**Kick-off: mobile robot with a six-axis collaborative arm**

Small electronics and packaging plants want cartons moved between benches without a conveyor. They order one or two robots at a time, each for its own stations. We plan 50 a year.

**Work**
- Pick closed cartons of 110 x 75 to 140 x 120 mm, up to 0.5 kg. They stand side by side, so only the lid is free, and their place varies by some millimetres. Carry four per trip.
- Arm: 5 kg at the tool flange, tool included; at least 800 mm from shoulder axis to wrist centre. Customers fit their own tools to ISO 9409-1-50-4-M6.
- Deck load 40 kg.
- 1.5 m/s on level floors, and ramps of 1:20. From full speed on a dry level floor, stop within 900 mm of detecting a person.
- Six hours per charge at an average draw of 350 W.

**Limits**
- At most 1100 mm long and 760 mm wide over everything; turns on the spot inside a 1300 mm circle.
- Loading surface no higher than 750 mm.
- At most 210 kg unladen, for mezzanine floors.
- If power fails, the tool may sink no more than 25 mm.
- Indoor use; arm joints to IP54. ISO 3691-4 and ISO 10218-1 apply.

**Money and means**
- Works cost: 30,000 euro each. Tooling: 40,000 euro in all.
- We are a machining and sheet-metal shop, and two fitters build each robot at the bench.

Please bring a layout, a torque budget for every axis, and a list of what remains to be tested.

# The design

## What the aisles and benches ask

Three cases size the robot.

- **Arm stretched level with 5 kg at the flange.** This loads the shoulder, and tries to tip the carrier.
- **Full stop from 1.5 m/s, loaded.** The mass is 175 + 40 + 5 = 220 kg. At 2 m/s² the tyres must pass 440 N.
- **The crest and foot of a 1:20 ramp.** With supports 350 mm either side of the drive axle, the floor there moves 350/2 x 0.05 = 8.8 mm up or down at the axle.

## Main choices

| Question | Option | Result | Verdict |
|---|---|---|---|
| Drive | Two driven wheels at mid-length, four casters | Turns in 1165 mm | Taken |
| | Driven wheels 100 mm from one end | Far corners swing at 916 mm, a circle of 1833 | Too wide |
| | Four omnidirectional wheels | Two more servo drives and drivers | Against the cost aim |
| Battery | LiFePO4, 48 V 50 Ah | 27 kg | Taken |
| | Lead-acid, half discharged | 4200 Wh at 35 Wh/kg = 120 kg; robot 268 kg | Over 210 kg |
| Joints | Three large, three small | Shoulder asks 115 N m | Taken |
| | Six large | Wrist 9 kg heavier, 72 N m more at the shoulder | Over the joint's 118 |
| Grip | Four suction cups on the lid | Needs no gap between cartons | Taken |
| | Fingers | Need a gap | Out |

A rectangle at the full 1100 x 760 would sweep 1337 mm. The body is therefore 935 x 680 with its corners cut by 50.

## Carrier: keeping the tyres loaded

The casters stand at ±240 and ±350 mm and keep the deck level. Each drive wheel hangs in a sprung rocker with 9.4 mm of rise and 15 mm of droop, enough for the ramp's 8.8.

The spring gives about 250 N. Its lever is 330 mm against the wheel's 215, so the tyre gets 250 x 330/215 = 384 N, and about 455 N with the drive's weight. The rocker's pivot is only 45 mm above the floor, so forward braking takes off just 220 x 45/215 = 46 N. The stop then needs a friction of 220/409 = 0.54.

Each wheel drive gives 18 N m, or 240 N at the tyre. The ramp asks 220 x 9.81 x 0.05 = 108 N of the pair.

With the arm out sideways, about 70 N m tips the body over the casters' worst line at 205 mm. The carrier's weight holds against it with 157 x 9.81 x 0.205 = 316 N m. The sprung tyres take 455 x (0.485 − 0.075) = 187 off that, and the remaining 129 N m keeps the far casters down while the arm is at rest. Braking a falling arm at J2's peak of 200 N m adds up to 85 to the 70, and may lift them; how far the body then leans on the near wheel's stop has still to be worked out.

The frame is 31.75 mm square tube on a 6.35 mm base plate. The middle deck rail sees 400 x 0.478/4 = 48 N m, about 17 MPa. Battery and arm controller stand one behind the other, with a shelf of electronics above. Stacking the 130 mm controller as well, with the same room for the harness, would lift the tray from 665 to 795 mm, over the limit.

## Arm: torque by axis

The links of 408 and 376 mm and the 102.5 mm wrist offset give 886 mm. The flange can reach 923 mm from J2. There the payload asks 5 x 9.81 x 0.923 = 45 N m. The arm adds (10.5 x 0.20 + 3.5 x 0.62 + 3.4 x 0.84) x 9.81 = 70 N m on estimated masses.

| Axis | Asked, N m | Lasting / peak, N m |
|---|---|---|
| J1 | no weight on a level floor | 118 / 200 |
| J2 | 115 | 118 / 200 |
| J3 | 47 | 118 / 200 |
| J4 | 9 | 14 / 34 |
| J5 | 5 | 14 / 34 |
| J6 | 1 to 2, from the offset gripper | 14 / 34 |

The large motor sets its joint's limit: 1.3 x 121 x 0.75 = 118 N m, where the strain wave reducer bears 140. In the small joint the reducer's 14 N m is the limit. The reducers' crossed roller bearings carry the links; their tilting rating is to be confirmed with the supplier.

At 200 N m the upper tube, 88.9 x 3, sees 12 MPa. Ten radial M4 screws draw each large socket onto its spigot. At 3.5 kN each they hold 35,000 x 0.15 x 0.051 = 268 N m by friction.

## When the power fails

A spring lifts a pin into an eight-armed star on the rotor, and a slip clutch softens the catch. The rotor turns an eighth of a turn at most before it is caught, which is 0.37 degrees at a large output. J2, J3 and J4 together let the flange sink 6 + 3.3 + 1.1 = 10.4 mm, before the clutches slip. At the outermost cup, with the gripper pointing down, it is 12.5 mm. A four-armed star would allow 25 there, and leave nothing for the slip.

J2's load puts 115/121 = 0.95 N m on a clutch that slips at 1.6. Without friction it slips 0.95/(1.6 − 0.95) = 1.5 times as far as it fell, and J3 and J4 slip less: about 12 mm more at that cup. With the arm stretched right out and the gripper tilted outward by 36 degrees, the cup is 1079 mm from J2, and the same sums give 13.7 + 12.9 = 26.6 mm. There only the friction in the gears can keep the sink within 25, and trials must show that it does. Until then the arm controller must keep a gripper so tilted closer in; by how much is still to be worked out.

The price is a harder catch at full speed. The pin then has 1.6 ms between two arms, in which 2.4 N lift the 6.6 g of pin and plunger by not quite 0.5 mm. The star may thus meet little more than the pin's edge, and trials must show that it holds.

## Lines to the gripper

Power and CAN run through the hollow joints. The camera's 7 mm cable and the 6 mm vacuum hose do not fit the small joints' 9.7 mm bore together, so they run outside under straps. Below the deck each loops round a weighted sheave. Its 130 mm of travel stores 260 mm of line; J1 draws 240.

A wrist camera finds the carton. At 0.5 bar the cups hold at most 4 x 314 mm² x 0.05 = 63 N.

## Pieces and how they are made

| Family | Material | Process | What it asks of the shape |
|---|---|---|---|
| Frame | S235 | Sawn tube, laser-cut plate, welded | Square ends |
| Hood, hatch, door | DC01 | Laser; the hood also rolled and bent | One thickness in each |
| Side covers | ABS | Vacuum formed | Open form, 3 mm wall |
| Skirt | 6063-T6 | One extrusion, mitred | Constant section |
| Joint housings, elbow | A356 | Sand cast, milled | One core, open ends |
| Foot, link ends, sleeves, brake plates | 6061-T6 | Turned, drilled | Round sections |
| Output flanges | 7075-T6 | Turned | Screw heads sunk |
| Rotor shafts | C45 | Turned, ground | Ground seats |
| Caps | PC-ABS | Injection moulded | Draft, no slides |
| Tray | Acetal | Routed | Rounded pocket corners |

An injection mould for a 935 mm cover would by itself use up the tooling budget; a forming tool does not. The joint caps justify moulds, at 150 a year of each size.

**Bought:** reducers, frameless motors, bearings, encoders, wheel drives, casters, battery, controllers, two safety scanners, safety-rated inertial unit, pendant, camera, cups.

## Build and service

1. Weld the frame, then fit casters, rockers, skirt and the loaded shelf.
2. Bolt on the arm plate with its take-ups, and lower the hood.
3. Build each joint as a cartridge, screw it into its housing, and couple the arm from the foot outward. Pins allow one position only.
4. Fit gripper and outside lines, then battery, door, side covers and hatch.

The battery slides out at the end away from the arm. The hatch opens over the shelf, and each joint's electronics lie under its cap.

## Check against the brief

| Target | Verdict |
|---|---|
| Cartons, four per trip | Sizes met: pockets 167 x 147, cups span 93 x 61; the heaviest weighs 5 N against the cups' 63 at most; picking by camera, and the grip on leaky card, to be tested |
| 5 kg at the flange | To be tested: J2 115 of 118 N m on estimated masses, with the load centred at the flange |
| Reach 800 | Met: 886 |
| ISO 9409-1-50-4-M6 | Met: four M6 on a 50 circle, 31.5 centring bore, 6 mm pin |
| Deck 40 kg | Met: 17 MPa in the middle rail, where S235 yields at 235 |
| 1.5 m/s | Met: 191 rpm on a 150 wheel, which the wheel drive gives |
| 1:20 ramp | Wheel travel met: 8.8 of 9.4 mm rise, and of 15 mm droop; climbing met: 108 of the pair's 480 N; stopping to be tested, at a reduced speed still to be set |
| Stop in 900 | To be tested: 563 braking, about 755 with reaction time |
| Six hours | Met with a new pack: 2400/350 = 6.9 h; missed once it has aged below 88% of its capacity, so the vehicle controller tracks that and calls for a new pack in time |
| 1100 x 760 | Met: 989 x 686 over bumper and stop button |
| 1300 circle | The body sweeps 1165, arm folded over the deck; missed in use, as the 500 mm kept clear around it makes 2165 |
| Surface 750 | Met: 665 |
| 210 kg | 175 estimated; to be weighed |
| Sink 25 | To be tested: at full reach 12.5 at the outermost cup with the gripper pointing down, plus about 12 of clutch slip, which leaves 0.5 in hand; stretched right out with the gripper tilted outward it is 26.6 without friction, over the limit unless the gears' friction takes off the rest or the arm is kept closer in; the star's catch at full speed is to be tested too |
| IP54, ISO standards | To be tested; for ISO 3691-4 and ISO 10218-1 the risk assessment and the safety functions' performance levels must be worked out too |
| 30,000 and 40,000 euro | Not costed, which must be done before release; two joint sizes, two driven wheels, sand castings and formed covers serve them |

**Trade-offs, and what must still change**
- J2 has under 3% in hand at full reach, so a heavy tool centred well beyond the flange must work closer in. If the arm, once weighed, asks more than 118 N m, J2 needs a stronger motor; its reducer bears 140.
- At a ramp's foot the tyre load falls to about 300 N, so the full 2 m/s² is not available and ramps must be taken slowly. The safety controller holds a lower speed there. It knows a ramp by the tilt from a safety-rated inertial unit, whose gyros keep braking out of it: to a plain tilt sensor 2 m/s² would pass for 11.5 degrees, against the ramp's 2.9. The speed is still to be set by stopping trials on a ramp with a full deck, also when entered from the level, where the unit feels the ramp only once the first casters climb it.
- The safety edge at the pendant end has only 3 mm of travel. The robot reverses and turns at 0.3 m/s at most, and turns only with 500 mm clear around it. The front's foam bumper must run right round instead (1020 x 740 overall, turning in 1218), 25 mm further out at the pendant end to keep the stop button there off a wall, and lower where it passes the rear scanner's window, with reversing held to 0.2 m/s and turning to 0.2 m/s at the corners, so that the robot stops within the foam. What takes its thrust has still to be worked out: the front's bears on a bar behind the skirt, but at the sides the casters swing to within 4 mm of the skirt, and at the pendant end the rear scanner's bezel stands where the bar would. Trials against a wall must show whether the 500 mm can then go and the 1300 circle be kept.
- The arm has no hard stops; its controller keeps the range. For J1 to J3 that limit is a safety-rated function of the arm controller, which checks each joint's two encoders against each other and stops the arm if they differ. Trials must show that it stops the arm from full speed before its lines are strained.

The bumper right round isn't in the model that follows. It holds up the release, and so do the trials of the sink, the star's catch, the ramp speed and the range limit, and whatever else is left open above; the battery rule does not.

design.py (build123d, millimetres) builds the pieces and their assembly, and ends with product, the parts list, where each made piece names the folder of its shop programs. Its other words: bodies: what moves as one, the first standing still; joins: how the copies of a body hold; joints: a tree, each at 0 in the pose drawn; stops: copies that meet at the end of a range; couples: gears, screws, belts and cables; followers: pushed along until they touch; rolls: how it runs on the floor; springs: their two ends; cables: drawn only; order: each copy with the way it comes from, and how far; show: about six seconds of the product at work; along: threaded on before the wire is fixed; carries: the load of its use; yearly: how many are made in a year; spec: the ratings, loads, sizes and flows of such a product; drives: what moves each axis; tools: tool points with their payload; tolerances: datums, sizes and fits that matter, by piece. Part 1 of 6:

FILE: design.py
"""Mobile manipulator: a differential-drive carrier with a six-axis collaborative arm, a wrist camera and a suction gripper."""

import math
from dataclasses import dataclass, replace
from functools import cache

from build123d import *


# ---------------------------------------------------------------- sizes

# Stock
THIN, SHEET, PLATE = 1.52, 2.28, 6.35
TUBE, TUBE_WALL, TUBE_R = 31.75, 3, 4.5
THICK_PLATE = 19.05
BREAK = 0.5  # lead-in chamfers
SEAM = 0.3  # between covers
RIVET_NUTS, CLINCH_HOLE = {4: (6, 11), 6: (9, 14)}, 5.4  # hole and length by thread; hole of an M4 clinch nut
WELD_NUT, WELD_NUT_PILOT, WELD_NUT_HOLE = (14, 6.5), (10.4, 0.9), 10.5  # DIN 929 M8: across flats and height; its pilot; the hole that centres it

# Metric threads: pitch, tap drill, clearance hole, socket head's diameter
THREADS = {2.5: (0.45, 2.05, 2.9, 4.5), 3: (0.5, 2.5, 3.4, 5.5), 4: (0.7, 3.3, 4.5, 7), 5: (0.8, 4.2, 5.5, 8.5), 6: (1, 5, 6.6, 10), 8: (1.25, 6.8, 9, 13), 10: (1.5, 8.5, 11, 16)}

# Body
LENGTH, WIDTH, HEIGHT = 935, 680, 650
BEVEL, ROLL = 50, 90
HOOD_HALF = WIDTH / 2 - BEVEL
ROLL_Y, ROLL_Z = LENGTH / 2 - ROLL, HEIGHT - ROLL
HOOD_LIP = 32  # return flange at the hood's lower edges
COVER_WALL, CREASE = 3, 3
PILLAR_D, PILLAR_LOW, PILLAR_HIGH, MAGNET = 25, 300, 540, (20, 5)
COVER_BAR, COVER_SCREW, COVER_LIFT = (20, 10), (224, 128), 5  # the screwed pillar's side and its end beyond the screw
RAIL_LONG, RAIL_WALL, RAIL_TOP, RAIL_LEG, RAIL_PLAY = 826, 2, 165, 4, 0.3  # along a side cover's lower edge
LIGHT_FROM, LIGHT_TO = 17, 33  # the slot's sides, in from the body's outline
LIGHT_LOW, LIGHT_SWEEP, LIGHT_CORNER = 215, 75, 3.5
GUIDE_BACK, GUIDE_FLOOR, GUIDE_TOP, GUIDE_LEG = 6, 14.5, 31, 2  # out from the hood's edge
SKIRT_LOW, SKIRT_TOP = 20, 140
RIBS, RIB, RIB_PITCH, RIB_DEPTH, SKIRT_WALL = 7, 11, 17, 7, 3
EDGE_PROUD, EDGE_LEAD = 3, (-186, SKIRT_LOW + RIB / 2, 5)  # the lowest rib is a safety edge
BUMPER_PROUD, BUMPER_HIGH, BUMPER_LEAD = 30, RIB_PITCH + RIB, (270, *EDGE_LEAD[1:])  # at the far end, which leads
LEDGE, LEDGE_HOLES, SKIRT_HOLE, SKIRT_PIN_HOLE = 32, 22, 6, 6.5
SIDE_SCREWS, END_SCREWS, CORNER_SCREWS, HOOD_PIN_X = (-350, -150, 150, 350), (-260, -120, 120, 260), (-13, 13), 190
HATCH, HATCH_Y, OPENING_R = (480, 395), 162.5, 40
HATCH_SHEET, HATCH_SEAL = 1.21, (10, 1.5)
TRAY, TRAY_Y, TRAY_WALL, TRAY_POCKET, TRAY_R, TRAY_EDGE = (370, 330, 15), 165, 12, 12, 6, 1
TRAY_SCREWS, HATCH_SCREW_X, SCREW_SUNK = (TRAY[0] - TRAY_WALL, 180), 140, 0.1
FOOT_COVER, FOOT_COVER_SCREWS, FOOT_COVER_POST = (240, 220), (160, 164), 15
GROMMET_AT, ENTRY_COLLAR = (-100, 14), (36, 16.7, 20)  # the collar's diameter, and its faces above the arm plate
ENTRY_BODY, ENTRY_SHANK, ENTRY_BORE, ENTRY_PLAY = 28, (25, 25), 17, 0.4
ENTRY_FLARE, ENTRY_LIP = (30, 10, 34), 3  # the mouth's angle, depth and radius
DOCK_HALF, DOCK_LOW, DOCK_SWEEP, DOCK_DEPTH, DOCK_R = 178, 398, 62, 46, 14
PENDANT, PENDANT_LEAN, PENDANT_FACE = (345, 235, 45), 4, (-474, 403)
SCREEN, SCREEN_AT, PANE_ROOM, POWER_AT, STOP_AT = (278, 184, 3), (-14, 120), 1.1, (150, 182), (146, 135)
DISPLAY, LAMPS, LAMP_D, LAMP_PITCH, LAMPS_AT = (256, 164, 1.2), 4, 4, 14, (-96, 16)
HANGERS, HANGER, FUNNEL = ((-110, 190), (110, 190)), (10, 3, 24), (22, 6)  # a peg's shank, tip and length; its hole's mouth and taper
PENDANT_MAGNETS, PENDANT_LEAD = ((-110, 120), (110, 120)), (0, 60)
WINDOW, WINDOW_Z, WINDOW_R = (148, 69), 74.5, 8.5
BEZEL, BEZEL_Z, BEZEL_R = (160, 84), 75.5, 6
BEZEL_BLOCK, BEZEL_DEEP = (184, 52), 12
SCANNER, SCANNER_HOLES, SCANNER_IN = (60, 36, 30), ((-22, 12), (22, 12)), (32, 41)  # side, case, optics; how far behind the rear and the front skirt
SCAN_SLOT, SCAN_Z = (500, 28), 72
SOCKET, SOCKET_X, SOCKET_SCREWS = (46, 33, 46), 62, ((-14, 40), (14, 40))  # the charging sockets in the far end
CONTACT_D, CONTACT_H, CONTACT_SEAT, CONTACT_HOLE = 25, 8, 14, 14
CONTACT_BACK = SOCKET[2] - CONTACT_SEAT
SONAR_X, SONAR_Z, VENTS, VENT_Z = (-225, -75, 75, 225), 230, 9, 320
PAN, PAN_DEEP, BUTTON_X, BUTTON_Z, BUTTON_LONG = (440, 80), 26, (-180, -90, 0, 90, 180), 500, 42  # the far end's controls lie sunk in a pan
SONAR_HOLE, SONAR_SEAT, SONAR_LONG, SIDE_SONAR_Y, SIDE_SONAR_Z = 18.5, 26, 33, 190, SKIRT_LOW + 3 * RIB_PITCH + RIB / 2
DOOR, DOOR_Z, DOOR_LAP, DOOR_SCREW_X = (510, 250), 272, 15, 110  # the battery's way out at the far end

# Chassis
FLOOR_Z = 125
FLOOR_TOP = FLOOR_Z + PLATE
FLOOR_INSET = 12
POST_X, POST_Y, MID_POST_Y = 255, 345, -160
DECK_RAILS_Y = (-20, TRAY_Y, POST_Y)
FLOOR_RAIL_X, FLOOR_RAIL_LONG = 185, 600
FRAME_TOP = HEIGHT - THIN
POST_LENGTH = FRAME_TOP - TUBE - FLOOR_TOP
SPAN = 2 * POST_X - TUBE
ARM_Y, ARM_Z = -252, 633
ARM_PLATE, ARM_BOLT_X, ARM_CABLE_HOLE = (400, POST_Y + MID_POST_Y + TUBE), 175, 50
ARM_BOLT_LONG, FOOT_PIN_DEEP = 30, 14
ARM_PLATE_Y = (MID_POST_Y - POST_Y) / 2
VENT_HOLE, VENT_HIGH = 5, 60  # lets the air out of a post in welding
LUG, LUG_X, LUG_HOLE = (64, 16), (SPAN - TUBE) / 2, 9  # length, and thread from its end; the holes over it take up the welded frame's scatter
SHELF_Z, SHELF_LIP, SHELF_PLAY, SHELF_LIP_CLEAR = 420, 32, 2, 20
SHELF_SCREW_Y = (MID_POST_Y + LUG[0] / 2, POST_Y - LUG[0] / 2)
SHELF_HOLES, GROMMET_HOLE, SENSOR_HOLE = ((-190, 110), (0, 110), (190, 110)), 40, 20
FLOOR_HOLES, SENSOR_HOLE_X = ((-125, -68), (125, -68), (0, -385), (-125, 395), (125, 395)), 286
RUNNER_X, RUNNER_ENDS = 200, (62, 432)
BATTERY, BATTERY_EARS, BATTERY_GRIPS = (390, 280, 190), (466, 3, 60), (150, 120, 40, 12)  # the handles' x, length, reach and bar
BATTERY_FRONT, BATTERY_Z = POST_Y + TUBE / 2 - TUBE_R, FLOOR_TOP + TUBE + TUBE_WALL
BATTERY_Y = BATTERY_FRONT - BATTERY[1] / 2
CLAMP_X, CLAMP_WIDE, CLAMP_FOOT, CLAMP_LIP, CLAMP_HIGH = 90, 40, 30, 20, BATTERY_Z - FLOOR_TOP + BATTERY[2] + 0.5
FAN_AT, FAN, FAN_SCREWS, FAN_GUARD = (150, 180), (80, 25), 71.5, 1.6
BACKING, BACKING_Z, BACKING_PLAY = (15.875, 25.4, 510), 24, 1  # a bar behind the front skirt, under the scanner's slot
BACKING_Y = LENGTH / 2 - RIB_DEPTH - SKIRT_WALL - BACKING_PLAY - BACKING[0]
GUSSET_X, GUSSET = 160, (85, 20)  # its width at the base plate and at the bar

# Take-ups for the camera's cable and the vacuum hose
SHEAVE_D, SHEAVE_RIM, SHEAVE_WIDE, SHEAVE_NECK, SHEAVE_STUD = 140, 152, 14, 3, 14  # the line's middle runs on the first
SHEAVE_Z, SHEAVE_TRAVEL, SHEAVE_ASIDE = 338, 130, 10
SHEAVE_X, LINES_Y = GROMMET_AT[0] - SHEAVE_D / 2, ARM_Y + GROMMET_AT[1]
WEIGHT, WEIGHT_RODS, WEIGHT_HOLES = (50.8, 55, 31.75), 34, (10, 10.5)  # one rod guides it, and the other keeps it from turning
SHEAVE_ROD, SHEAVE_COLLAR, COLLAR_SCREW = (9.94, 315, 12), (20, 10), (5, 6)  # diameter, length and stud; diameter and width; thread and length
ROPE_GUARD, ROPE_GUARD_GAP, ROPE_GUARD_BEND = (24, 12, 18), 1.5, 1.5  # its width, its end above the stud and its leg; off the sheave's rim
LINE_CLAMP, LINE_CLAMP_Z = (30, 36, 27), 537  # DIN 3015-3, group 1D

# Running gear
WHEEL_D, WHEEL_WIDE, TRACK, RIM_D = 150, 50, 560, 124
WHEEL_NOTCH = (212, 170)
ROCKER_X, ROCKER_THICK, ROCKER_BOSS = 230, 25, 52
ROCKER_RISE, ROCKER_DROOP = 2.5, 4  # the wheel goes 9.4 up and 15 down; the crest and the foot of a 1:20 ramp take 8.8
PIVOT_Y, PIVOT_RISE, PIVOT_BOSS, PIN_D, BUSH_D, BUSH_FLANGE = 215, -30, 17, 12, 16, 2  # a low pivot on a long arm: braking shifts the tyre's load by a fifth of its force
SPRING_Y, SPRING_SEAT, SPRING_PAD = -115, -15, (36, 18)
SPRING_OD, SPRING_WIRE, SPRING_COILS, SPRING_FREE = 32, 3.5, 9, 99  # 250 N as fitted; the tyre bears 455 N, and 300 N at the foot of the ramp
SPRING_FITTED = FLOOR_Z - WHEEL_D / 2 - SPRING_SEAT
ROD_D, ROD_LONG, ROD_SLOT = 20, 50.3, (26, 11.5)
STUD_LONG, STUD_IN, STOP_NUT_Z, STOP_NUT = 75, 15, 95.4, (21.8, 13.5)  # the nut's height above the spring's seat; its flange and length
GEAR_D, GEAR_FLANGE, GEAR_PCD, GEAR_SCREWS = 80, (104, 8), 92, 6
HUB_D, HUB_PCD, HUB_SCREWS, HUB_FACE, HUB_WEB = 63, 50, 6, 5, 9
CLEVIS, CLEVIS_SCREWS, CLEVIS_GAP, CLEVIS_DEEP = (57, 40, 98), (42, 22), ROCKER_THICK + 2 * BUSH_FLANGE + 0.4, 46
CASTER_X, CASTER_Y, CASTER_HOLES, CASTER_D, CASTER_TRAIL = 240, 350, (80, 60), 100, 35

# Arm
BASE_HEIGHT, UPPER_ARM, FOREARM, ELBOW_OFFSET, FLANGE_OFFSET = 122, 408, 376, 121.5, 94
SWING, LEAN, BEND = 17, 14, 71
JOINT_RANGE = 175
SLANT, GASKET, GASKET_SET = 25, 2, 1.4  # the cap's seam
CAP_ROOF, CAP_LIP, CAP_PLAY, REGISTER_WALL, REGISTER_FLOOR, REGISTER_R = 3.2, (1.4, 3), 0.2, 2.5, -1, 12  # the lip's thickness and depth
CAP_DRAFT, CAP_LOW, CAP_LEAD = 0.6, -5, 0.15  # the draft counts from that height; the lip tapers by so much
SEAM_RING, TURN_GAP, BAND = 2, 2.3, 1
CLOCK_PIN, CLOCK_REACH, CLOCK_HOLE, SLOT, LINK_PIN = (3, 8), 2, (3.1, 5), 3.175, (4, 10)  # what clocks the couplings, the cartridges and the links
BOARD, BEARING_WASHER, READ_GAP = 1.6, 0.5, 1
POST_TURN, SCREW_TURN, LEAD_TURN, PIN_TURN = 60, 30, 120, 225
BRAKE_ARMS, STAR, STAR_NOSE = 8, 1.52, (2, 28)  # the star's thickness; length and angle of the flanks that meet the pin
PIN_STROKE, PIN_PLAY, PIN_LIFT, PIN_HOLLOW = 2.5, 0.06, 0.5, (3.3, 6)  # the brake pin stays so far off its seat's floor
PIN_GUIDE_WALL, PIN_GUIDE_PROUD, PIN_VENT = 1.5, 2.5, (1.5, 2.5)  # the vent's diameter, and its way from the pin's axis
PIN_SPRING_OD, PIN_SPRING_WIRE, PIN_SPRING_COILS, PIN_SPRING_FREE = 3, 0.3, 14, 14.5  # 2.4 N with the pin down, 1.6 N with it up
PIN_SPRING_FITTED = PIN_LIFT + PIN_HOLLOW[1]
SOLENOID_RISE, SOLENOID_EAR, SOLENOID_POLE, SOLENOID_SCREW = 6, 1, 5, 12
LINING, KEYWAY, ENCODER_SCREW, OUTPUT_HUB, TUBE_LIP, GUARD_WALL = 1.52, 1, (3, 6), (5.5, 1), 1.5, 1.2
ENCODER_TURN, SENSOR_TURN, BRAKE_TURN = 270, 76, 250  # of the plugs for the encoders, the winding's thermistor and the solenoid
THERMISTOR = (1.6, 3)
FOOT_D, FOOT_FLANGE, FOOT_BODY, FOOT_SHOULDER, FOOT_PCD, FOOT_HOLLOW = 172, 13, 140, 36, 155, 120
LINK_FACE, LINK_FLANGE, LINK_PCD, LINK_SCREWS, LINK_PILOT = 64.5, 7, 103, 12, (90, 2)
UPPER_TUBE, FORE_TUBE = (88.9, 3), (76.2, 2)
TUBE_LAP, BOND, CROSS_PIN, UPPER_PIN_TURN, FORE_PIN_TURN = 25, 0.15, (4, 8), 0, -90
FORE_COLLAR = (80, 8)
ELBOW_NECK, ELBOW_WAIST, ELBOW_DOME, ELBOW_FLARE, ELBOW_WALL = 75, 33, 64, 100, 5
UPPER_STRAPS, FORE_STRAPS, STRAP = (138, 272), (96, 296), (24, 1.5)
OUTER_CABLE, OUTER_HOSE = 7, 6
TOOL_FACE, TOOL_PCD, TOOL_PILOT, TOOL_PIN = 63, 50, 31.5, 6  # ISO 9409-1-50-4-M6

# Gripper and camera
SPACER, TOOL_PLATE = 27, 4.76
PLATE_TOP = -FLANGE_OFFSET - SPACER
PADDLE, CUPS, CUPS_X, CUP_TOP, CUP_HIGH = (108, 88), (72, 40), -100, -154, 19.5
STEM_TOP, FILTER_AT, FILTER_TOP, FILTER_TURN = -91, (-54, -46), -46, -25
CAMERA_Y, CAMERA, CAMERA_TOP, LENS_D, LENS_HOLE = -80, (29, 46), -26, 33, 36
RING_LIGHT, RING_SCREWS, RING_KNOB = (80, 42, 21), ((16, 27), (-16, -27)), (10, 4, -122)  # the knob's diameter, height and direction
BRACKET_X, BRACKET, BRACKET_SCREWS, CAMERA_SCREWS, CAMERA_HEADS = -23, (10, 30, 95), 18, (-36, -58), (6, 5.5)
TOOL_MODULE, TOOL_FLOOR, TOOL_SOCKET_AT = (25, 25, 10), -77, (-70, -71)
CUP_HOSE, CARTON, CARTON_SEAM = 4, (120, 96, 55), (2, 6, 3)  # the gap beside the lid's flap: width, depth, and the side wall outside it


@dataclass(frozen=True)
class JointSize:
    """One size of joint module. The origin is where the barrel's and the port's axes cross; +z is toward the cap, +x out of the port."""

    d: float
    wall: float
    port_d: float
    port: float  # axis to the port's face
    out: float  # origin to the face that the output flange bears on
    seam: float  # where the cap's slanted seam crosses the axis
    top: float
    crown: float  # the cap's edge radius
    blend: float  # between barrel and port
    band: float
    socket: float
    socket_deep: float
    socket_play: float  # of the output flange's spigot; the large socket's screws draw it shut
    screw: float
    screws: int  # round a socket
    radial_long: float
    window: float
    room_flat: float  # the wall is thicker from here on toward the port
    register_flat: float  # where the cap's register ends toward the port
    ring_top: float
    ratio: int
    torques: tuple  # at the output: lasting, peak; and degrees a second
    gear_face: float
    gear: tuple  # outside, length, screw circle, screws
    gear_out: tuple  # diameter, height, screw circle, screws
    gear_pilot: float  # the bore in its rear face
    wave: tuple  # diameter, length
    o_ring: tuple  # bore, cord
    seal: tuple  # outside of the front and the rear shaft seal, and their width
    gear_screw_long: float
    flange_screw_long: float
    tube: tuple  # outside and wall as drawn, outside as ground
    sleeve: tuple  # outside, flange, rear face
    bearing: tuple  # bore, outside, width, inner ring's outside
    stator: tuple  # outside, bore, stack, end turns
    stack_z: float
    rotor_bore: float
    shaft_bore: float
    plate: float
    post_r: float
    post_screw: float
    plate_screw_long: float
    posts: tuple  # heights
    cap_screw_long: float
    pin: tuple  # the brake pin's radius from the axis, its diameter, its guide's length
    solenoid: tuple  # diameter, length, plunger, push rod
    thrust: tuple  # the solenoid's newtons when warm: holding, and pulling in from the open gap
    star: tuple  # hub's diameter, an arm's width at the hub and behind its nose
    lining: float  # outside
    washer: tuple  # the slip clutch's spring: outside, free height, newtons as fitted, thickness of its nested turns
    circlip: tuple  # DIN 471: thickness, groove's diameter, radial width, lugs' height
    encoder: tuple  # diameter, height
    lead: tuple  # radius at the windings, the slot's width, radius at the board, the lead
    board: tuple  # outside, centre hole, flat toward the port
    plugs: tuple  # x of the plugs on the tube's side and the port's, y of the power plugs and the bus plugs
    side_plugs: tuple  # radii of the plugs for the encoders, the thermistor and the solenoid
    wires: tuple  # power pair, bus pair
    spread: float  # of the two pairs from the axis
    drop: float  # x at which they go down to the port

    end = property(lambda j: -j.out + TURN_GAP)
    room = property(lambda j: j.d - 2 * j.wall)
    register = property(lambda j: j.d - 2 * REGISTER_WALL)
    spigot = property(lambda j: j.socket_deep - 0.5)
    collar = property(lambda j: j.gear[0] - 1)
    gear_back = property(lambda j: j.gear_face + j.gear[1])
    wave_z = property(lambda j: j.gear_face + j.seal[2] + 2)
    pilot_z = property(lambda j: j.gear_back - j.seal[2] - 1)
    shoulder = property(lambda j: j.gear_back + j.sleeve[1])
    windings = property(lambda j: j.stack_z + j.stator[2] + j.stator[3])
    ring_bore = property(lambda j: j.sleeve[0] + 1)
    bearing_z = property(lambda j: j.gear_back + 2)
    seat = property(lambda j: j.bearing[0] - 1)
    nose = property(lambda j: round(1.0013 * j.seat, 2))  # tight in the wave generator
    tail = property(lambda j: j.bearing[0] - 0.05)  # the rear bearing slides over it
    lip = property(lambda j: j.bearing[1] - 3.5)
    plate_top = property(lambda j: j.sleeve[2] + j.plate)
    guide_d = property(lambda j: j.pin[1] + 2 * PIN_GUIDE_WALL)
    guide_deep = property(lambda j: j.pin[2] - PIN_GUIDE_PROUD)
    pin_long = property(lambda j: j.pin[2] - PIN_LIFT)
    star_tip = property(lambda j: j.pin[0] - j.solenoid[3] / 2 - 0.5)
    circlips = property(lambda j: (j.plate_top + 0.5, j.encoder_z - j.circlip[0]))
    disc_z = property(lambda j: j.circlips[0] + j.circlip[0] + LINING)
    linings = property(lambda j: (j.disc_z - LINING, j.disc_z + STAR))
    washer_z = property(lambda j: j.linings[1] + LINING)
    encoder_z = property(lambda j: j.shaft_end - j.encoder[1])
    grooves = property(lambda j: ((j.circlips[0], j.linings[0] + 0.1), (j.circlips[1] - 0.1, j.encoder_z)))
    key_floor = property(lambda j: j.bearing[0] / 2 - KEYWAY)
    shaft_end = property(lambda j: j.reader_z - READ_GAP)
    reader_z = property(lambda j: j.plate_top + j.posts[0])
    reader_r = property(lambda j: j.encoder[0] / 2 + 4)
    absolute_z = property(lambda j: j.reader_z + BOARD + READ_GAP)
    tube_bore = property(lambda j: j.tube[0] - 2 * j.tube[1])
    tube_start = property(lambda j: -j.out - j.spigot + TUBE_LIP)
    tube_end = property(lambda j: j.absolute_z + OUTPUT_HUB[0] - OUTPUT_HUB[1])
    board_z = property(lambda j: j.reader_z + BOARD + j.posts[1])
    post_top = property(lambda j: j.board_z + BOARD + j.posts[1])
    radial_r = property(lambda j: j.port_d / 2 - BAND - 0.3)


# A joint's lasting torque is the lesser of what its motor gives (1.3 x 121 x 0.75 = 118 N m; 0.25 x 101 x 0.7 = 17.7) and what its reducer bears as a mean load (140; 14).
LARGE = JointSize(
    d=125, wall=4.5, port_d=118, port=73.5, out=67, seam=31, top=68, crown=7, blend=3, band=11, socket=102, socket_deep=12, socket_play=0.02, screw=4, screws=10, radial_long=12, window=84, room_flat=52, register_flat=50,
    ring_top=-14, ratio=121, torques=(118, 200, 150), gear_face=-68, gear=(110, 33, 102, 12), gear_out=(85, 11, 77, 16), gear_pilot=48, wave=(60, 16), o_ring=(66, 1.5), seal=(32, 32, 4),
    gear_screw_long=35, flange_screw_long=12, tube=(19.05, 1.5, 18.9), sleeve=(92, 6, 11), bearing=(25, 37, 7, 28.8), stator=(76, 44, 22, 5), stack_z=-19, rotor_bore=30, shaft_bore=20,
    plate=9, post_r=42, post_screw=3, plate_screw_long=16, posts=(18, 10), cap_screw_long=12, pin=(32.5, 8, 10), solenoid=(19, 19, 7, 2), thrust=(5, 7), star=(33, 5, 3.2), lining=34,
    washer=(32, 4.8, 330, 1.6), circlip=(1.2, 23.9, 3, 4.4), encoder=(44, 6.5), lead=(34, 9.525, 37, 4), board=(96, 26, 34), plugs=(-22, 30, -10, 8), side_plugs=(46, 41, 41.5), wires=(5, 3), spread=2.8, drop=49)
SMALL = JointSize(
    d=84, wall=4, port_d=78, port=51, out=51.5, seam=21, top=52, crown=10, blend=2, band=9, socket=64, socket_deep=12, socket_play=0.1, screw=3, screws=8, radial_long=12, window=50, room_flat=38, register_flat=34,
    ring_top=-13, ratio=101, torques=(14, 34, 180), gear_face=-53, gear=(70, 23, 64, 8), gear_out=(50, 7, 44, 8), gear_pilot=30, wave=(34, 11), o_ring=(37, 1), seal=(22, 23, 3),
    gear_screw_long=25, flange_screw_long=12, tube=(11.112, 0.7, 11), sleeve=(57, 4, 3), bearing=(17, 26, 5, 19.9), stator=(46, 28, 14, 3.5), stack_z=-18, rotor_bore=20, shaft_bore=12,
    plate=6.5, post_r=25.75, post_screw=2.5, plate_screw_long=12, posts=(16, 10), cap_screw_long=8, pin=(22.5, 6, 8), solenoid=(16, 17.5, 6, 1.5), thrust=(3.5, 4.5), star=(23, 4, 3), lining=24,
    washer=(22, 4.4, 75, 0.8), circlip=(1, 16.2, 2.3, 3.8), encoder=(28, 5), lead=(21, 6.35, 25, 2.5), board=(72, 15, 26), plugs=(-14, 22, -9, 2.5), side_plugs=(32.5, 31.5, 30.5), wires=(3.5, 2.5), spread=1.9, drop=34)
ROOT = replace(SMALL, band=14, socket_deep=20, screw=5, screws=10, radial_long=16)  # the forearm's coupling at the elbow, which passes J3's torque
WRIST_OUTLET = (-22, -23)  # the fused plug on a large board
PLUG_PEGS = (1.7, 3.2, 2.5)  # of the wrist's power plugs: hole, behind the mouth, pitch
WAVES, WAVE_TURNS = 3, 4  # of a slip clutch's spring

# Electrical units: where each stands, its case, its terminals, its mass in grams and what is bought
UNITS = {
    "Arm controller": ((0, -205, FLOOR_TOP), (300, 220, 130), 7, 7000, "arm controller with brake resistor, two-channel safe home output and safety-rated limits for three axes, motor supply 48 V DC 1500 W, logic supply 24 V 55 W, CAN and Ethernet"),
    "Inertial unit": ((0, -40, FLOOR_TOP), (36, 60, 35), 1, 150, "safety-rated inertial unit with gyro-corrected tilt and safe messages on CAN, 24 V 2 W"),
    "Standby battery": ((-100, -398, FLOOR_TOP), (110, 55, 75), 2, 900, "buffer module with charger and fuse, LiFePO4 24 V 2.5 Ah"),
    "Computer": ((-108, 290, SHELF_Z), (180, 120, 60), 2, 2000, "fanless vision computer, 12 V 60 W"),
    "Vehicle controller": ((106, 290, SHELF_Z), (190, 110, 45), 24, 900, "vehicle controller with I/O, 24 V 15 W"),
    "Network switch": ((-160, 180, SHELF_Z), (110, 70, 30), 7, 300, "gigabit PoE switch with wireless client, 12 V 20 W"),
    "Safety controller": ((10, 180, SHELF_Z), (150, 70, 60), 19, 650, "two-channel safety controller with speed monitor for two encoders, safe messages on CAN, delayed outputs and inputs for safety edges, 24 V 8 W"),
    "Brake relay": ((95, 110, SHELF_Z), (80, 40, 35), 6, 160, "safety relay module 24 V, two force-guided relays in series for each of two brakes, with a release input"),
    "Left wheel driver": ((-155, 40, SHELF_Z), (125, 76, 35), 7, 450, "servo driver, 48 V 15 A, 30 A peak, with two-channel safe torque off, logic supply 24 V and brake output"),
    "Right wheel driver": ((155, 40, SHELF_Z), (125, 76, 35), 7, 450, "servo driver, 48 V 15 A, 30 A peak, with two-channel safe torque off, logic supply 24 V and brake output"),
    "Fuse block": ((0, 40, SHELF_Z), (100, 60, 35), 7, 250, "fuse and terminal block, 58 V 80 A"),
    "Drive fuse block": ((-95, 110, SHELF_Z), (80, 40, 35), 4, 150, "fuse block, 58 V 60 A, with three slow fuses of 20 A"),
    "Converter 24 V": ((-155, -45, SHELF_Z), (125, 64, 38), 7, 600, "DC converter with fused outlets, 48 V to 24 V 10 A"),
    "Converter 12 V": ((170, -45, SHELF_Z), (90, 60, 30), 3, 350, "DC converter, 48 V to 12 V 8 A"),
    "First contactor": ((-35, -45, SHELF_Z), (50, 44, 55), 3, 300, "contactor 48 V 80 A, coil 24 V, with mirror contact"),
    "Second contactor": ((60, -45, SHELF_Z), (50, 44, 55), 3, 300, "contactor 48 V 80 A, coil 24 V, with mirror contact"),
    "Charge contactor": ((60, -125, SHELF_Z), (50, 44, 55), 4, 300, "two-pole contactor 48 V 50 A, coil 24 V"),
    "Vacuum pump": ((-135, -125, SHELF_Z), (120, 60, 70), 2, 1100, "diaphragm vacuum pump on rubber mounts, 24 V 25 W"),
    "Vacuum valve": ((-20, -125, SHELF_Z), (50, 26, 45), 3, 150, "3/2 solenoid valve with vacuum switch, 24 V 3 W"),
    "Sounder": ((160, -125, SHELF_Z), (56, 56, 35), 1, 120, "alarm sounder, 24 V 2 W"),
}
EAR, TERMINAL = (14, 2), (8, 7)

# ---------------------------------------------------------------- shared features

UP, DOWN = (Align.CENTER, Align.CENTER, Align.MIN), (Align.CENTER, Align.CENTER, Align.MAX)
FLIP = Rot(180, 0, 0)
ALONG_X, ALONG_Y = Rot(0, 90, 0), Rot(-90, 0, 0)
SIDES = (-1, 1)


def sin(degrees):
    return math.sin(math.radians(degrees))


def cos(degrees):
    return math.cos(math.radians(degrees))


def tan(degrees):
    return math.tan(math.radians(degrees))


def clear(size):
    return THREADS[size][2]


def corners(x, y, at=(0, 0)):
    """The four corners of a rectangle of holes."""
    return [(at[0] + a * x / 2, at[1] + b * y / 2) for a in SIDES for b in SIDES]


def circle_of(count, r, z, start=0):
    return [Pos(r * cos(start + 360 * k / count), r * sin(start + 360 * k / count), z) for k in range(count)]


def radial(j, face):
    """Where the coupling screws of a socket sit, heads outward."""
    return [Rot(0, 0, 360 * (k + 0.5) / j.screws) * Pos(j.radial_r, 0, face - j.band / 2) * ALONG_X for k in range(j.screws)]


def clock_pin(j, face):
    """The outer end of the pin that lets a spigot into its socket in one position only."""
    return Pos(j.socket / 2 - CLOCK_REACH + CLOCK_PIN[1], 0, face - j.socket_deep / 2) * ALONG_X


def drill(d, depth):
    Cylinder(d / 2, depth, align=DOWN, mode=Mode.SUBTRACT)


def tap(size, engaged):
    """A blind thread for a screw that goes in so far; thread and pilot run on 1.6 and 3.3 pitches."""
    pitch, core = THREADS[size][:2]
    drill(size, round(engaged + 1.6 * pitch, 1))
    drill(core, round(engaged + 3.3 * pitch, 1))


def countersink(size, depth):
    """For an ISO 10642 head whose top lies at the location."""
    head, sunk = 1.12 * size, 1.12 * size - clear(size) / 2
    drill(clear(size), depth)
    with Locations((0, 0, -sunk)):
        Cone(clear(size) / 2, head + 1, sunk + 1, align=UP, mode=Mode.SUBTRACT)


def outline(points):
    """Corners (r, z) or (r, z, chamfer) of a turned section, with the chamfers cut."""
    cut = []
    for before, here, after in zip(points[-1:] + points, points, points[1:] + points[:1]):
        if len(here) == 2:
            cut.append(here)
            continue
        for other in (before, after):
            far = math.dist(here[:2], other[:2])
            cut.append(tuple(h + (o - h) * here[2] / far for h, o in zip(here[:2], other)))
    return cut


def turn(points, mode=Mode.ADD):
    """Revolves a section about z."""
    with BuildSketch(Plane.XZ) as section:
        with BuildLine():
            Polyline(outline(points), close=True)
        make_face()
    revolve(section.sketch, Axis.Z, mode=mode)


def ring(outside, inside, low, high):
    with BuildPart() as p:
        turn([(inside / 2, low), (outside / 2, low), (outside / 2, high), (inside / 2, high)])
    return p.part


def bent_section(plane, points, radii, thickness):
    """A sheet's section: the points run along the face on its right; radii are the inner ones."""
    lefts = [(b[0] - a[0]) * (c[1] - b[1]) > (b[1] - a[1]) * (c[0] - b[0]) for a, b, c in zip(points, points[1:], points[2:])]
    with BuildSketch(plane) as section:
        with BuildLine():
            FilletPolyline(points, radius=[r + thickness * left for r, left in zip(radii, lefts)])
            offset(amount=thickness, side=Side.LEFT)
        make_face()
    return section.sketch


def hexagon(across, low, high, mode=Mode.ADD):
    with BuildSketch(Plane.XY.offset(low)) as section:
        RegularPolygon(across / 2, 6, major_radius=False)
    extrude(section.sketch, high - low, mode=mode)


# ---------------------------------------------------------------- standard parts

@cache
def cap_screw(size, length):
    """ISO 4762"""
    head = THREADS[size][3] / 2
    with BuildPart() as p:
        turn([(0, -length), (size / 2, -length, 0.1 * size), (size / 2, 0), (head, 0), (head, size, 0.1 * size), (0, size)])
        hexagon(0.8 * size, 0.45 * size, size, Mode.SUBTRACT)
    return p.part


@cache
def flat_screw(size, length):
    """ISO 10642"""
    with BuildPart() as p:
        turn([(0, -length), (size / 2, -length, 0.1 * size), (size / 2, -0.62 * size), (1.12 * size, 0), (0, 0)])
        hexagon(0.63 * size, -0.44 * size, 0, Mode.SUBTRACT)
    return p.part


@cache
def button_screw(size, length):
    """ISO 7380"""
    head, high = {4: 3.8, 5: 4.75, 6: 5.25}[size], 0.55 * size
    with BuildPart() as p:
        turn([(0, -length), (size / 2, -length, 0.1 * size), (size / 2, 0), (head, 0), (head, 0.15 * high), (0.85 * head, 0.5 * high), (0.45 * head, high), (0, high)])
        hexagon(0.62 * size, 0.35 * high, high, Mode.SUBTRACT)
    return p.part


@cache
def flange_screw(size, length):
    """ISO 7380-2"""
    flange, high = {4: 4.7, 6: 6.8}[size], 0.55 * size
    with BuildPart() as p:
        turn([(0, -length), (size / 2, -length, 0.1 * size), (size / 2, 0), (flange, 0), (flange, 0.2 * size), (0.8 * size, 0.2 * size), (0.45 * size, high), (0, high)])
        hexagon(0.62 * size, 0.35 * high, high, Mode.SUBTRACT)
    return p.part


def stud(size, length):
    with BuildPart() as p:
        turn([(0, -length), (size / 2, -length, 0.06 * size), (size / 2, 0), (0, 0)])
    return p.part


def flange_nut():
    """DIN 6926 M10"""
    flange, high = STOP_NUT
    with BuildPart() as p:
        hexagon(15, 0, 10)
        turn([(0, 0), (flange / 2, 0), (flange / 2, 1.5), (7.2, 3), (7.2, high, 1), (0, high)])
        Hole(5)
    return p.part


def nut(size, across, high):
    with BuildPart() as p:
        hexagon(across, 0, high)
        Hole(size / 2)
    return p.part


def weld_nut():
    """DIN 929 M8; its three projections melt down in welding."""
    (across, high), (pilot, deep) = WELD_NUT, WELD_NUT_PILOT
    with BuildPart() as p:
        hexagon(across, 0, high)
        Cylinder(pilot / 2, deep, align=DOWN)
        Hole(8 / 2)
        drill(clear(8), deep)
    return p.part


def lock_nut():
    """ISO 7040 M6"""
    with BuildPart() as p:
        hexagon(10, 0, 5.2)
        Cylinder(4.7, 7, align=UP)
        Hole(3)
    return p.part


def set_screw(size, length):
    """ISO 4026"""
    with BuildPart() as p:
        turn([(0, -length), (size / 2, -length, 0.12 * size), (size / 2, 0), (0, 0)])
        hexagon(size / 2, -0.9 * size, 0, Mode.SUBTRACT)
    return p.part


def rivet_nut(size):
    """Flush head; the bulge that it forms behind the wall is left off"""
    hole, long = RIVET_NUTS[size]
    with BuildPart() as p:
        turn([(size / 2 + 0.3, 0), (hole / 2, 0), (hole / 2, -long, 0.3), (size / 2, -long), (size / 2, -5), (size / 2 + 0.3, -5)])
    return p.part


def clinch_nut():
    with BuildPart() as p:
        turn([(2, -0.9), (CLINCH_HOLE / 2, -0.9), (CLINCH_HOLE / 2, 0), (3.95, 0), (3.95, 2), (2, 2)])
    return p.part


def spring_pin(d, length):
    """ISO 8752"""
    with BuildPart() as p:
        turn([(0.3 * d, 0), (d / 2 + 0.1, 0, 0.6), (d / 2 + 0.1, length, 0.6), (0.3 * d, length)])
        Box(d, 1, length, align=(Align.MIN, Align.CENTER, Align.MIN), mode=Mode.SUBTRACT)
    return p.part


def dowel(d, length):
    """ISO 2338"""
    with BuildPart() as p:
        turn([(0, 0), (d / 2, 0, d / 10), (d / 2, length, d / 10), (0, length)])
    return p.part


def circlip(j):
    """DIN 471"""
    thick, groove, wide, lug = j.circlip
    with BuildPart() as p:
        with BuildSketch():
            with Locations((-wide / 5, 0)):
                Circle(groove / 2 + 0.8 * wide)
            with Locations((groove / 2 + lug / 2 - 1, 0)):
                RectangleRounded(lug + 2, 2 * lug + 2, 1)
            Circle(groove / 2, mode=Mode.SUBTRACT)
            Rectangle(groove, 2, align=(Align.MIN, Align.CENTER), mode=Mode.SUBTRACT)
            with Locations([((groove + lug) / 2, s * (lug / 2 + 1)) for s in SIDES]):
                Circle(0.22 * lug, mode=Mode.SUBTRACT)
        extrude(amount=thick)
    return p.part


def shaft_seal(shaft, outside, wide):
    """Its lip points to +z, and is drawn into the shaft."""
    r, rim = shaft / 2, outside / 2 + 0.05
    with BuildPart() as p:
        turn([(r + 0.4, 0), (rim, 0, 0.3), (rim, wide), (rim - 0.9, wide), (rim - 0.9, 1), (r + 1.1, 1), (r + 0.8, wide - 0.3), (r + 0.2, wide - 0.3), (r - 0.2, wide - 1)])
    return p.part


def standoff(size, high):
    """A hexagon post with a stud below and a thread above."""
    with BuildPart() as p:
        hexagon(2 * size - 0.5, 0, high)
        Cylinder(size / 2, 2 * size, align=DOWN)
        with Locations((0, 0, high)):
            drill(size, 2.2 * size)
    return p.part


def spacer(size, high):
    return ring(2 * size - 0.5, size + 0.2, 0, high)


def grommet(hole, sheet):
    with BuildPart() as p:
        r = hole / 2
        turn([(r - 3, -sheet - 2, 1), (r + 1, -sheet - 2, 0.8), (r + 1, -sheet), (r, -sheet), (r, 0), (r + 3, 0), (r + 3, 2, 1), (r - 3, 2, 1)])
    return p.part


# ---------------------------------------------------------------- chassis

# Each skirt section stands on the floor with its outer face at y = 0 and its ledge toward +y.
SKIRT_ENDS = [Rot(0, 0, a) * Pos(0, -LENGTH / 2) for a in (0, 180)]
SKIRT_SIDES = [Rot(0, 0, a) * Pos(0, -WIDTH / 2) for a in (90, 270)]
SKIRT_CORNERS = [Pos(x * (WIDTH - BEVEL) / 2, y * (LENGTH - BEVEL) / 2) * Rot(0, 0, a) for x, y, a in ((1, -1, 45), (1, 1, 135), (-1, 1, 225), (-1, -1, 315))]
SKIRT_HOLES = [place * Pos(x, LEDGE_HOLES) for places, row in ((SKIRT_ENDS, END_SCREWS), (SKIRT_SIDES, SIDE_SCREWS), (SKIRT_CORNERS, CORNER_SCREWS)) for place in places for x in row]
HOOD_PINS = corners(2 * HOOD_PIN_X, LENGTH - 2 * LEDGE_HOLES)
POSTS = [Pos(s * POST_X, y, FLOOR_TOP) * Rot(0, 0, 90 - 90 * s) for s in SIDES for y in (-POST_Y, MID_POST_Y, POST_Y)]
CASTERS = corners(2 * CASTER_X, 2 * CASTER_Y)
CASTER_BOLTS = [at for caster in CASTERS for at in corners(*CASTER_HOLES, caster)]
CLEVIS_BOLTS = [at for s in SIDES for at in corners(*CLEVIS_SCREWS, (s * ROCKER_X, PIVOT_Y))]
CLAMP_BOLT_Y = -(BATTERY[1] + CLAMP_FOOT + 6) / 2  # from the battery's middle
CLAMP_BOLTS = [(s * CLAMP_X, BATTERY_Y + CLAMP_BOLT_Y) for s in SIDES]
CHARGING_SOCKETS = [SKIRT_ENDS[1] * Pos(s * SOCKET_X, 0) for s in SIDES]
SOCKET_BOLTS = [socket * Pos(*at) for socket in CHARGING_SOCKETS for at in SOCKET_SCREWS]
BEZEL_BOLTS, SCANNER_BOLTS = [[end * Pos(x, behind + y) for x, y in SCANNER_HOLES] for end, behind in zip(SKIRT_ENDS, SCANNER_IN)]
SENSOR_HOLES = corners(2 * SENSOR_HOLE_X, 2 * SIDE_SONAR_Y)
ARM_BOLTS = corners(2 * ARM_BOLT_X, POST_Y + MID_POST_Y, (0, ARM_PLATE_Y))
STUD_FACE = SHEAVE_WIDE / 2 + SHEAVE_NECK  # from its sheave's middle
WEIGHT_FACE = STUD_FACE + THIN
SHEAVE_RODS = [(SHEAVE_X + a * WEIGHT_RODS / 2, LINES_Y + s * (SHEAVE_ASIDE + WEIGHT_FACE + WEIGHT[2] / 2)) for s in SIDES for a in SIDES]
FOOT_BOLTS, FOOT_PINS = circle_of(4, FOOT_PCD / 2, 0, 45), circle_of(2, FOOT_PCD / 2, 0, 90)


def ears(level):
    """The screws of all electrical units that stand at that height."""
    return [(x + s * (size[0] + EAR[0]) / 2, y) for (x, y, z), size, *_ in UNITS.values() if z == level for s in SIDES]


FLOOR_SCREWS = ears(FLOOR_TOP)


def make_base_plate():
    with BuildPart() as p:
        with BuildSketch():
            Rectangle(WIDTH - 2 * FLOOR_INSET, LENGTH - 2 * FLOOR_INSET)
            chamfer(vertices(), BEVEL - 0.5 * FLOOR_INSET)
            with Locations([(s * WIDTH / 2, 0) for s in SIDES]):
                RectangleRounded(WIDTH - 2 * WHEEL_NOTCH[0], WHEEL_NOTCH[1], 10, mode=Mode.SUBTRACT)
        extrude(amount=PLATE)
        for d, spots in ((GROMMET_HOLE, FLOOR_HOLES), (WELD_NUT_HOLE, CASTER_BOLTS), (clear(6), CLEVIS_BOLTS), (6, HOOD_PINS), (5, SKIRT_HOLES), (5, CLAMP_BOLTS), (4, FLOOR_SCREWS),
                         (SENSOR_HOLE, SENSOR_HOLES), (clear(5), SOCKET_BOLTS), (clear(4), BEZEL_BOLTS + SCANNER_BOLTS)):
            with Locations(*spots):
                Hole(d / 2)
        with BuildSketch():
            with Locations([(s * ROCKER_X, SPRING_Y) for s in SIDES]):
                SlotOverall(*ROD_SLOT, rotation=90)
        extrude(amount=PLATE, mode=Mode.SUBTRACT)
    return p.part


def square_tube(low, high):
    with BuildSketch(Plane.XY.offset(low)) as section:
        RectangleRounded(TUBE, TUBE, TUBE_R)
        offset(amount=-TUBE_WALL, mode=Mode.SUBTRACT)
    extrude(section.sketch, high - low)


POST_VENT = Pos(-TUBE / 2, 0, VENT_HIGH) * Rot(0, -90, 0)


def make_post():
    with BuildPart() as p:
        square_tube(0, POST_LENGTH)
        with Locations(POST_VENT):
            drill(VENT_HOLE, TUBE_WALL)
    return p.part


def rail(length, size, spots):
    """A tube along z, with holes for rivet nuts in its +y face; they also let the air out in welding."""
    with BuildPart() as p:
        square_tube(-length / 2, length / 2)
        with Locations([Pos(0, TUBE / 2, z) * ALONG_Y for z in spots]):
            drill(RIVET_NUTS[size][0], TUBE_WALL)
    return p.part


def make_top_rail():
    return rail(2 * POST_Y + TUBE, 6, (-POST_Y, POST_Y))


def make_cross_rail():
    return rail(SPAN, 4, (-HATCH_SCREW_X, HATCH_SCREW_X))


def make_floor_rail():
    with BuildPart() as p:
        square_tube(-FLOOR_RAIL_LONG / 2, FLOOR_RAIL_LONG / 2)
    return p.part


def make_battery_runner():
    """An angle along z, with its corner on the axis."""
    half = (RUNNER_ENDS[1] - RUNNER_ENDS[0]) / 2
    with BuildPart() as p:
        with BuildSketch():
            Rectangle(TUBE, TUBE_WALL, align=Align.MIN)
            Rectangle(TUBE_WALL, TUBE, align=Align.MIN)
        extrude(amount=half, both=True)
    return p.part


def lug(length):
    """Flat bar that is welded to a post; the origin is on its thread, in the face that is screwed to."""
    with BuildPart() as p:
        with Locations((0, LUG[1] - length / 2)):
            Box(TUBE, length, PLATE, align=DOWN)
        drill(6, PLATE)
    return p.part


CLAMP_LUG = MID_POST_Y - TUBE / 2 - LINES_Y + LUG[1]


def make_frame_lug():
    return lug(LUG[0])


def make_clamp_lug():
    return lug(CLAMP_LUG)


def make_backing_bar():
    """Takes what the front bumper meets off the skirt; it bears 3 kN between its gussets."""
    with BuildPart() as p:
        Box(*BACKING, align=(Align.MIN, Align.MIN, Align.CENTER))
    return p.part


def make_backing_gusset():
    """Hangs under the base plate, behind the scanner's field; the origin is at the bar's lower rear edge, x is forward and y up."""
    (top, foot), high = GUSSET, FLOOR_Z - BACKING_Z
    with BuildPart() as p:
        with BuildSketch():
            Polygon((0, 0), (0, high), (-top, high), (-foot, 0), align=None)
        extrude(amount=PLATE)
    return p.part


def make_arm_bearer():
    """Solid bar, so that the arm plate's bolts can be drawn tight."""
    with BuildPart() as p:
        Box(TUBE, TUBE, SPAN)
        with Locations([Pos(0, TUBE / 2, z) * ALONG_Y for z in (-ARM_BOLT_X, ARM_BOLT_X)]):
            tap(8, ARM_BOLT_LONG - THICK_PLATE)
    return p.part


def make_arm_plate():
    """The origin is on the arm's axis, in the top face."""
    with BuildPart() as p:
        with BuildSketch():
            with Locations((0, ARM_PLATE_Y - ARM_Y)):
                RectangleRounded(*ARM_PLATE, 10)
        extrude(amount=-THICK_PLATE)
        for d, spots in ((ARM_CABLE_HOLE, [(0, 0)]), (ENTRY_SHANK[0] + ENTRY_PLAY, [GROMMET_AT]), (clear(8), [(x, y - ARM_Y) for x, y in ARM_BOLTS]), (8, FOOT_BOLTS),
                         (8, [(x, y - ARM_Y) for x, y in SHEAVE_RODS])):
            with Locations(*spots):
                Hole(d / 2)
        with Locations(FOOT_PINS):
            drill(6, FOOT_PIN_DEEP)
        with Locations(corners(*FOOT_COVER_SCREWS)):
            tap(4, 8)
    return p.part


COVER_BOLTS = [(s * COVER_SCREW[0], COVER_SCREW[1]) for s in SIDES]
SHELF_NUTS = ears(SHELF_Z) + corners(FAN_SCREWS, FAN_SCREWS, FAN_AT) + COVER_BOLTS
SHELF_BOLTS = [(s * LUG_X, y) for s in SIDES for y in SHELF_SCREW_Y]


def make_shelf():
    """Lies on four lugs, with its lips between them. The origin is in the top face."""
    half, bend, start = SPAN / 2 - SHELF_PLAY, 3, SHELF_SCREW_Y[0] + SHELF_LIP_CLEAR
    section = bent_section(Plane.XZ.offset(-start), [(half, -SHELF_LIP), (half, 0), (-half, 0), (-half, -SHELF_LIP)], [bend, bend], SHEET)
    with BuildPart() as p:
        extrude(section, SHELF_SCREW_Y[1] - SHELF_LIP_CLEAR - start, dir=(0, 1, 0))
        with Locations((0, (MID_POST_Y + POST_Y) / 2)):
            Box(2 * (half - bend - SHEET), POST_Y - MID_POST_Y + TUBE, SHEET, align=DOWN)
        for d, spots in ((CLINCH_HOLE, SHELF_NUTS), (GROMMET_HOLE, SHELF_HOLES), (LUG_HOLE, SHELF_BOLTS)):
            with Locations(*spots):
                drill(d, SHEET)
        with BuildSketch():  # the fan's grille
            for x in range(-30, 31, 10):
                with Locations((FAN_AT[0] + x, FAN_AT[1])):
                    SlotOverall(round(2 * math.sqrt((FAN[0] / 2 - 3) ** 2 - x**2)), 7, rotation=90)
        extrude(amount=-SHEET, mode=Mode.SUBTRACT)
    return p.part

def make_battery_clamp():
    """The battery's rear edge slides in under its hook. The origin is on the base plate, under the battery's middle."""
    half, high = BATTERY[1] / 2, CLAMP_HIGH
    section = bent_section(Plane.YZ, [(-half - CLAMP_FOOT, 0), (-half, 0), (-half, high), (CLAMP_LIP - half, high)], [3, 3], SHEET)
    with BuildPart() as p:
        extrude(section, CLAMP_WIDE / 2, both=True)
        with BuildSketch():
            with Locations((0, CLAMP_BOLT_Y)):
                SlotOverall(9, clear(5), rotation=90)
        extrude(amount=SHEET, mode=Mode.SUBTRACT)
    return p.part


# ---------------------------------------------------------------- take-ups

ENTRY_GROOVE = (THICK_PLATE + 0.1, THICK_PLATE + 0.2 + LARGE.circlip[0])  # for a circlip DIN 471, 25 x 1.2


def make_deck_grommet():
    """Leads the camera's cable and the hose through foot cover and arm plate, with no edge in their way. z = 0 stands on the plate, and z points down."""
    (collar, under, top), (shank, long), (angle, deep, radius), bore, body = ENTRY_COLLAR, ENTRY_SHANK, ENTRY_FLARE, ENTRY_BORE / 2, ENTRY_BODY / 2
    outside = outline([(collar / 2, -top, BREAK), (collar / 2, -under), (body, -under), (body, 0), (shank / 2, 0), (shank / 2, long, BREAK), (bore, long), (bore, deep - top), (bore + deep * tan(angle), -top)])
    with BuildPart() as p:
        with BuildSketch(Plane.XZ):
            with BuildLine():
                FilletPolyline(outside, radius=[0] * (len(outside) - 3) + [ENTRY_LIP, radius, ENTRY_LIP], close=True)
            make_face()
        revolve(axis=Axis.Z)
        turn([(LARGE.circlip[1] / 2, ENTRY_GROOVE[0]), (shank, ENTRY_GROOVE[0]), (shank, ENTRY_GROOVE[1]), (LARGE.circlip[1] / 2, ENTRY_GROOVE[1])], Mode.SUBTRACT)
    return p.part


def sheave():
    half, rim, floor = SHEAVE_WIDE / 2, SHEAVE_RIM / 2, (SHEAVE_D - OUTER_CABLE) / 2
    side = [(4.03, half - 3), (8, half - 3), (8, half), (18, half), (20, 2), (floor - 6, 2), (floor - 3, half), (rim, half), (rim, half - 1.5), (floor + 1, OUTER_CABLE / 2), (floor, 1)]
    with BuildPart() as p:
        turn([(r, -z) for r, z in side] + side[::-1])
    return p.part


def sheave_stud():
    half = SHEAVE_WIDE / 2
    with BuildPart() as p:
        turn([(0, -half), (7, -half), (7, 2.9 - half), (4, 2.9 - half), (4, half - 2.9), (7, half - 2.9), (7, STUD_FACE), (4, STUD_FACE), (4, STUD_FACE + SHEAVE_STUD, BREAK), (0, STUD_FACE + SHEAVE_STUD)])
        hexagon(5, -half, 3 - half, Mode.SUBTRACT)
    return p.part


def make_rope_guard():
    """Clamped between stud and weight; its leg passes under the rim and keeps a slack line in the groove. The origin is the sheave's middle, and y points to the weight."""
    (wide, top, leg), low = ROPE_GUARD, -SHEAVE_RIM / 2 - ROPE_GUARD_GAP
    section = bent_section(Plane.YZ, [(STUD_FACE, top), (STUD_FACE, low), (STUD_FACE - leg, low)], [ROPE_GUARD_BEND], THIN)
    with BuildPart() as p:
        extrude(section, wide / 2, both=True)
        with Locations(Pos(0, WEIGHT_FACE) * ALONG_Y):
            drill(clear(8), THIN)
    return p.part


WEIGHT_BORES = [Pos(a * WEIGHT_RODS / 2, WEIGHT[1] / 2, WEIGHT[2] / 2) * ALONG_Y for a in SIDES]


def make_sheave_weight():
    """With its sheave it pulls 4 N in each leg of the line. The origin is on the sheave's stud, in the face that the guard lies on."""
    with BuildPart() as p:
        Box(*WEIGHT, align=UP)
        for spot, d in zip(WEIGHT_BORES, WEIGHT_HOLES):
            with Locations(spot):
                drill(d, WEIGHT[1])
        with Locations(FLIP):
            tap(8, SHEAVE_STUD)
    return p.part


def sheave_rod():
    """Hangs from the arm plate, with spanner flats under its stud."""
    d, long, stud_long = SHEAVE_ROD
    with BuildPart() as p:
        turn([(0, -long), (d / 2, -long, BREAK), (d / 2, 0), (4, 0), (4, stud_long, BREAK), (0, stud_long)])
        with Locations([(s * (4 + d / 2), 0, -15) for s in SIDES]):
            Box(d, d, 8, mode=Mode.SUBTRACT)
    return p.part


COLLAR_LOCK = Pos(-SHEAVE_ROD[0] / 2 - COLLAR_SCREW[1], 0, SHEAVE_COLLAR[1] / 2) * Rot(0, -90, 0)  # its set screw's outer end


def sheave_collar():
    """DIN 705 A"""
    outside, wide = SHEAVE_COLLAR
    with BuildPart() as p:
        turn([(WEIGHT_HOLES[0] / 2, 0), (outside / 2, 0, BREAK), (outside / 2, wide, BREAK), (WEIGHT_HOLES[0] / 2, wide)])
        with Locations(COLLAR_LOCK):
            drill(COLLAR_SCREW[0], outside / 2)
    return p.part


def line_clamp():
    """Grips the fixed legs of cable and hose, which run along x; its halves are drawn as one"""
    with BuildPart() as p:
        Box(*LINE_CLAMP, align=UP)
        Hole(clear(6) / 2)
        for s, d in zip(SIDES, (OUTER_CABLE, OUTER_HOSE)):
            with Locations(Pos(0, s * SHEAVE_ASIDE, LINE_CLAMP[2] / 2) * ALONG_X):
                Cylinder(d / 2, LINE_CLAMP[0], mode=Mode.SUBTRACT)
    return p.part
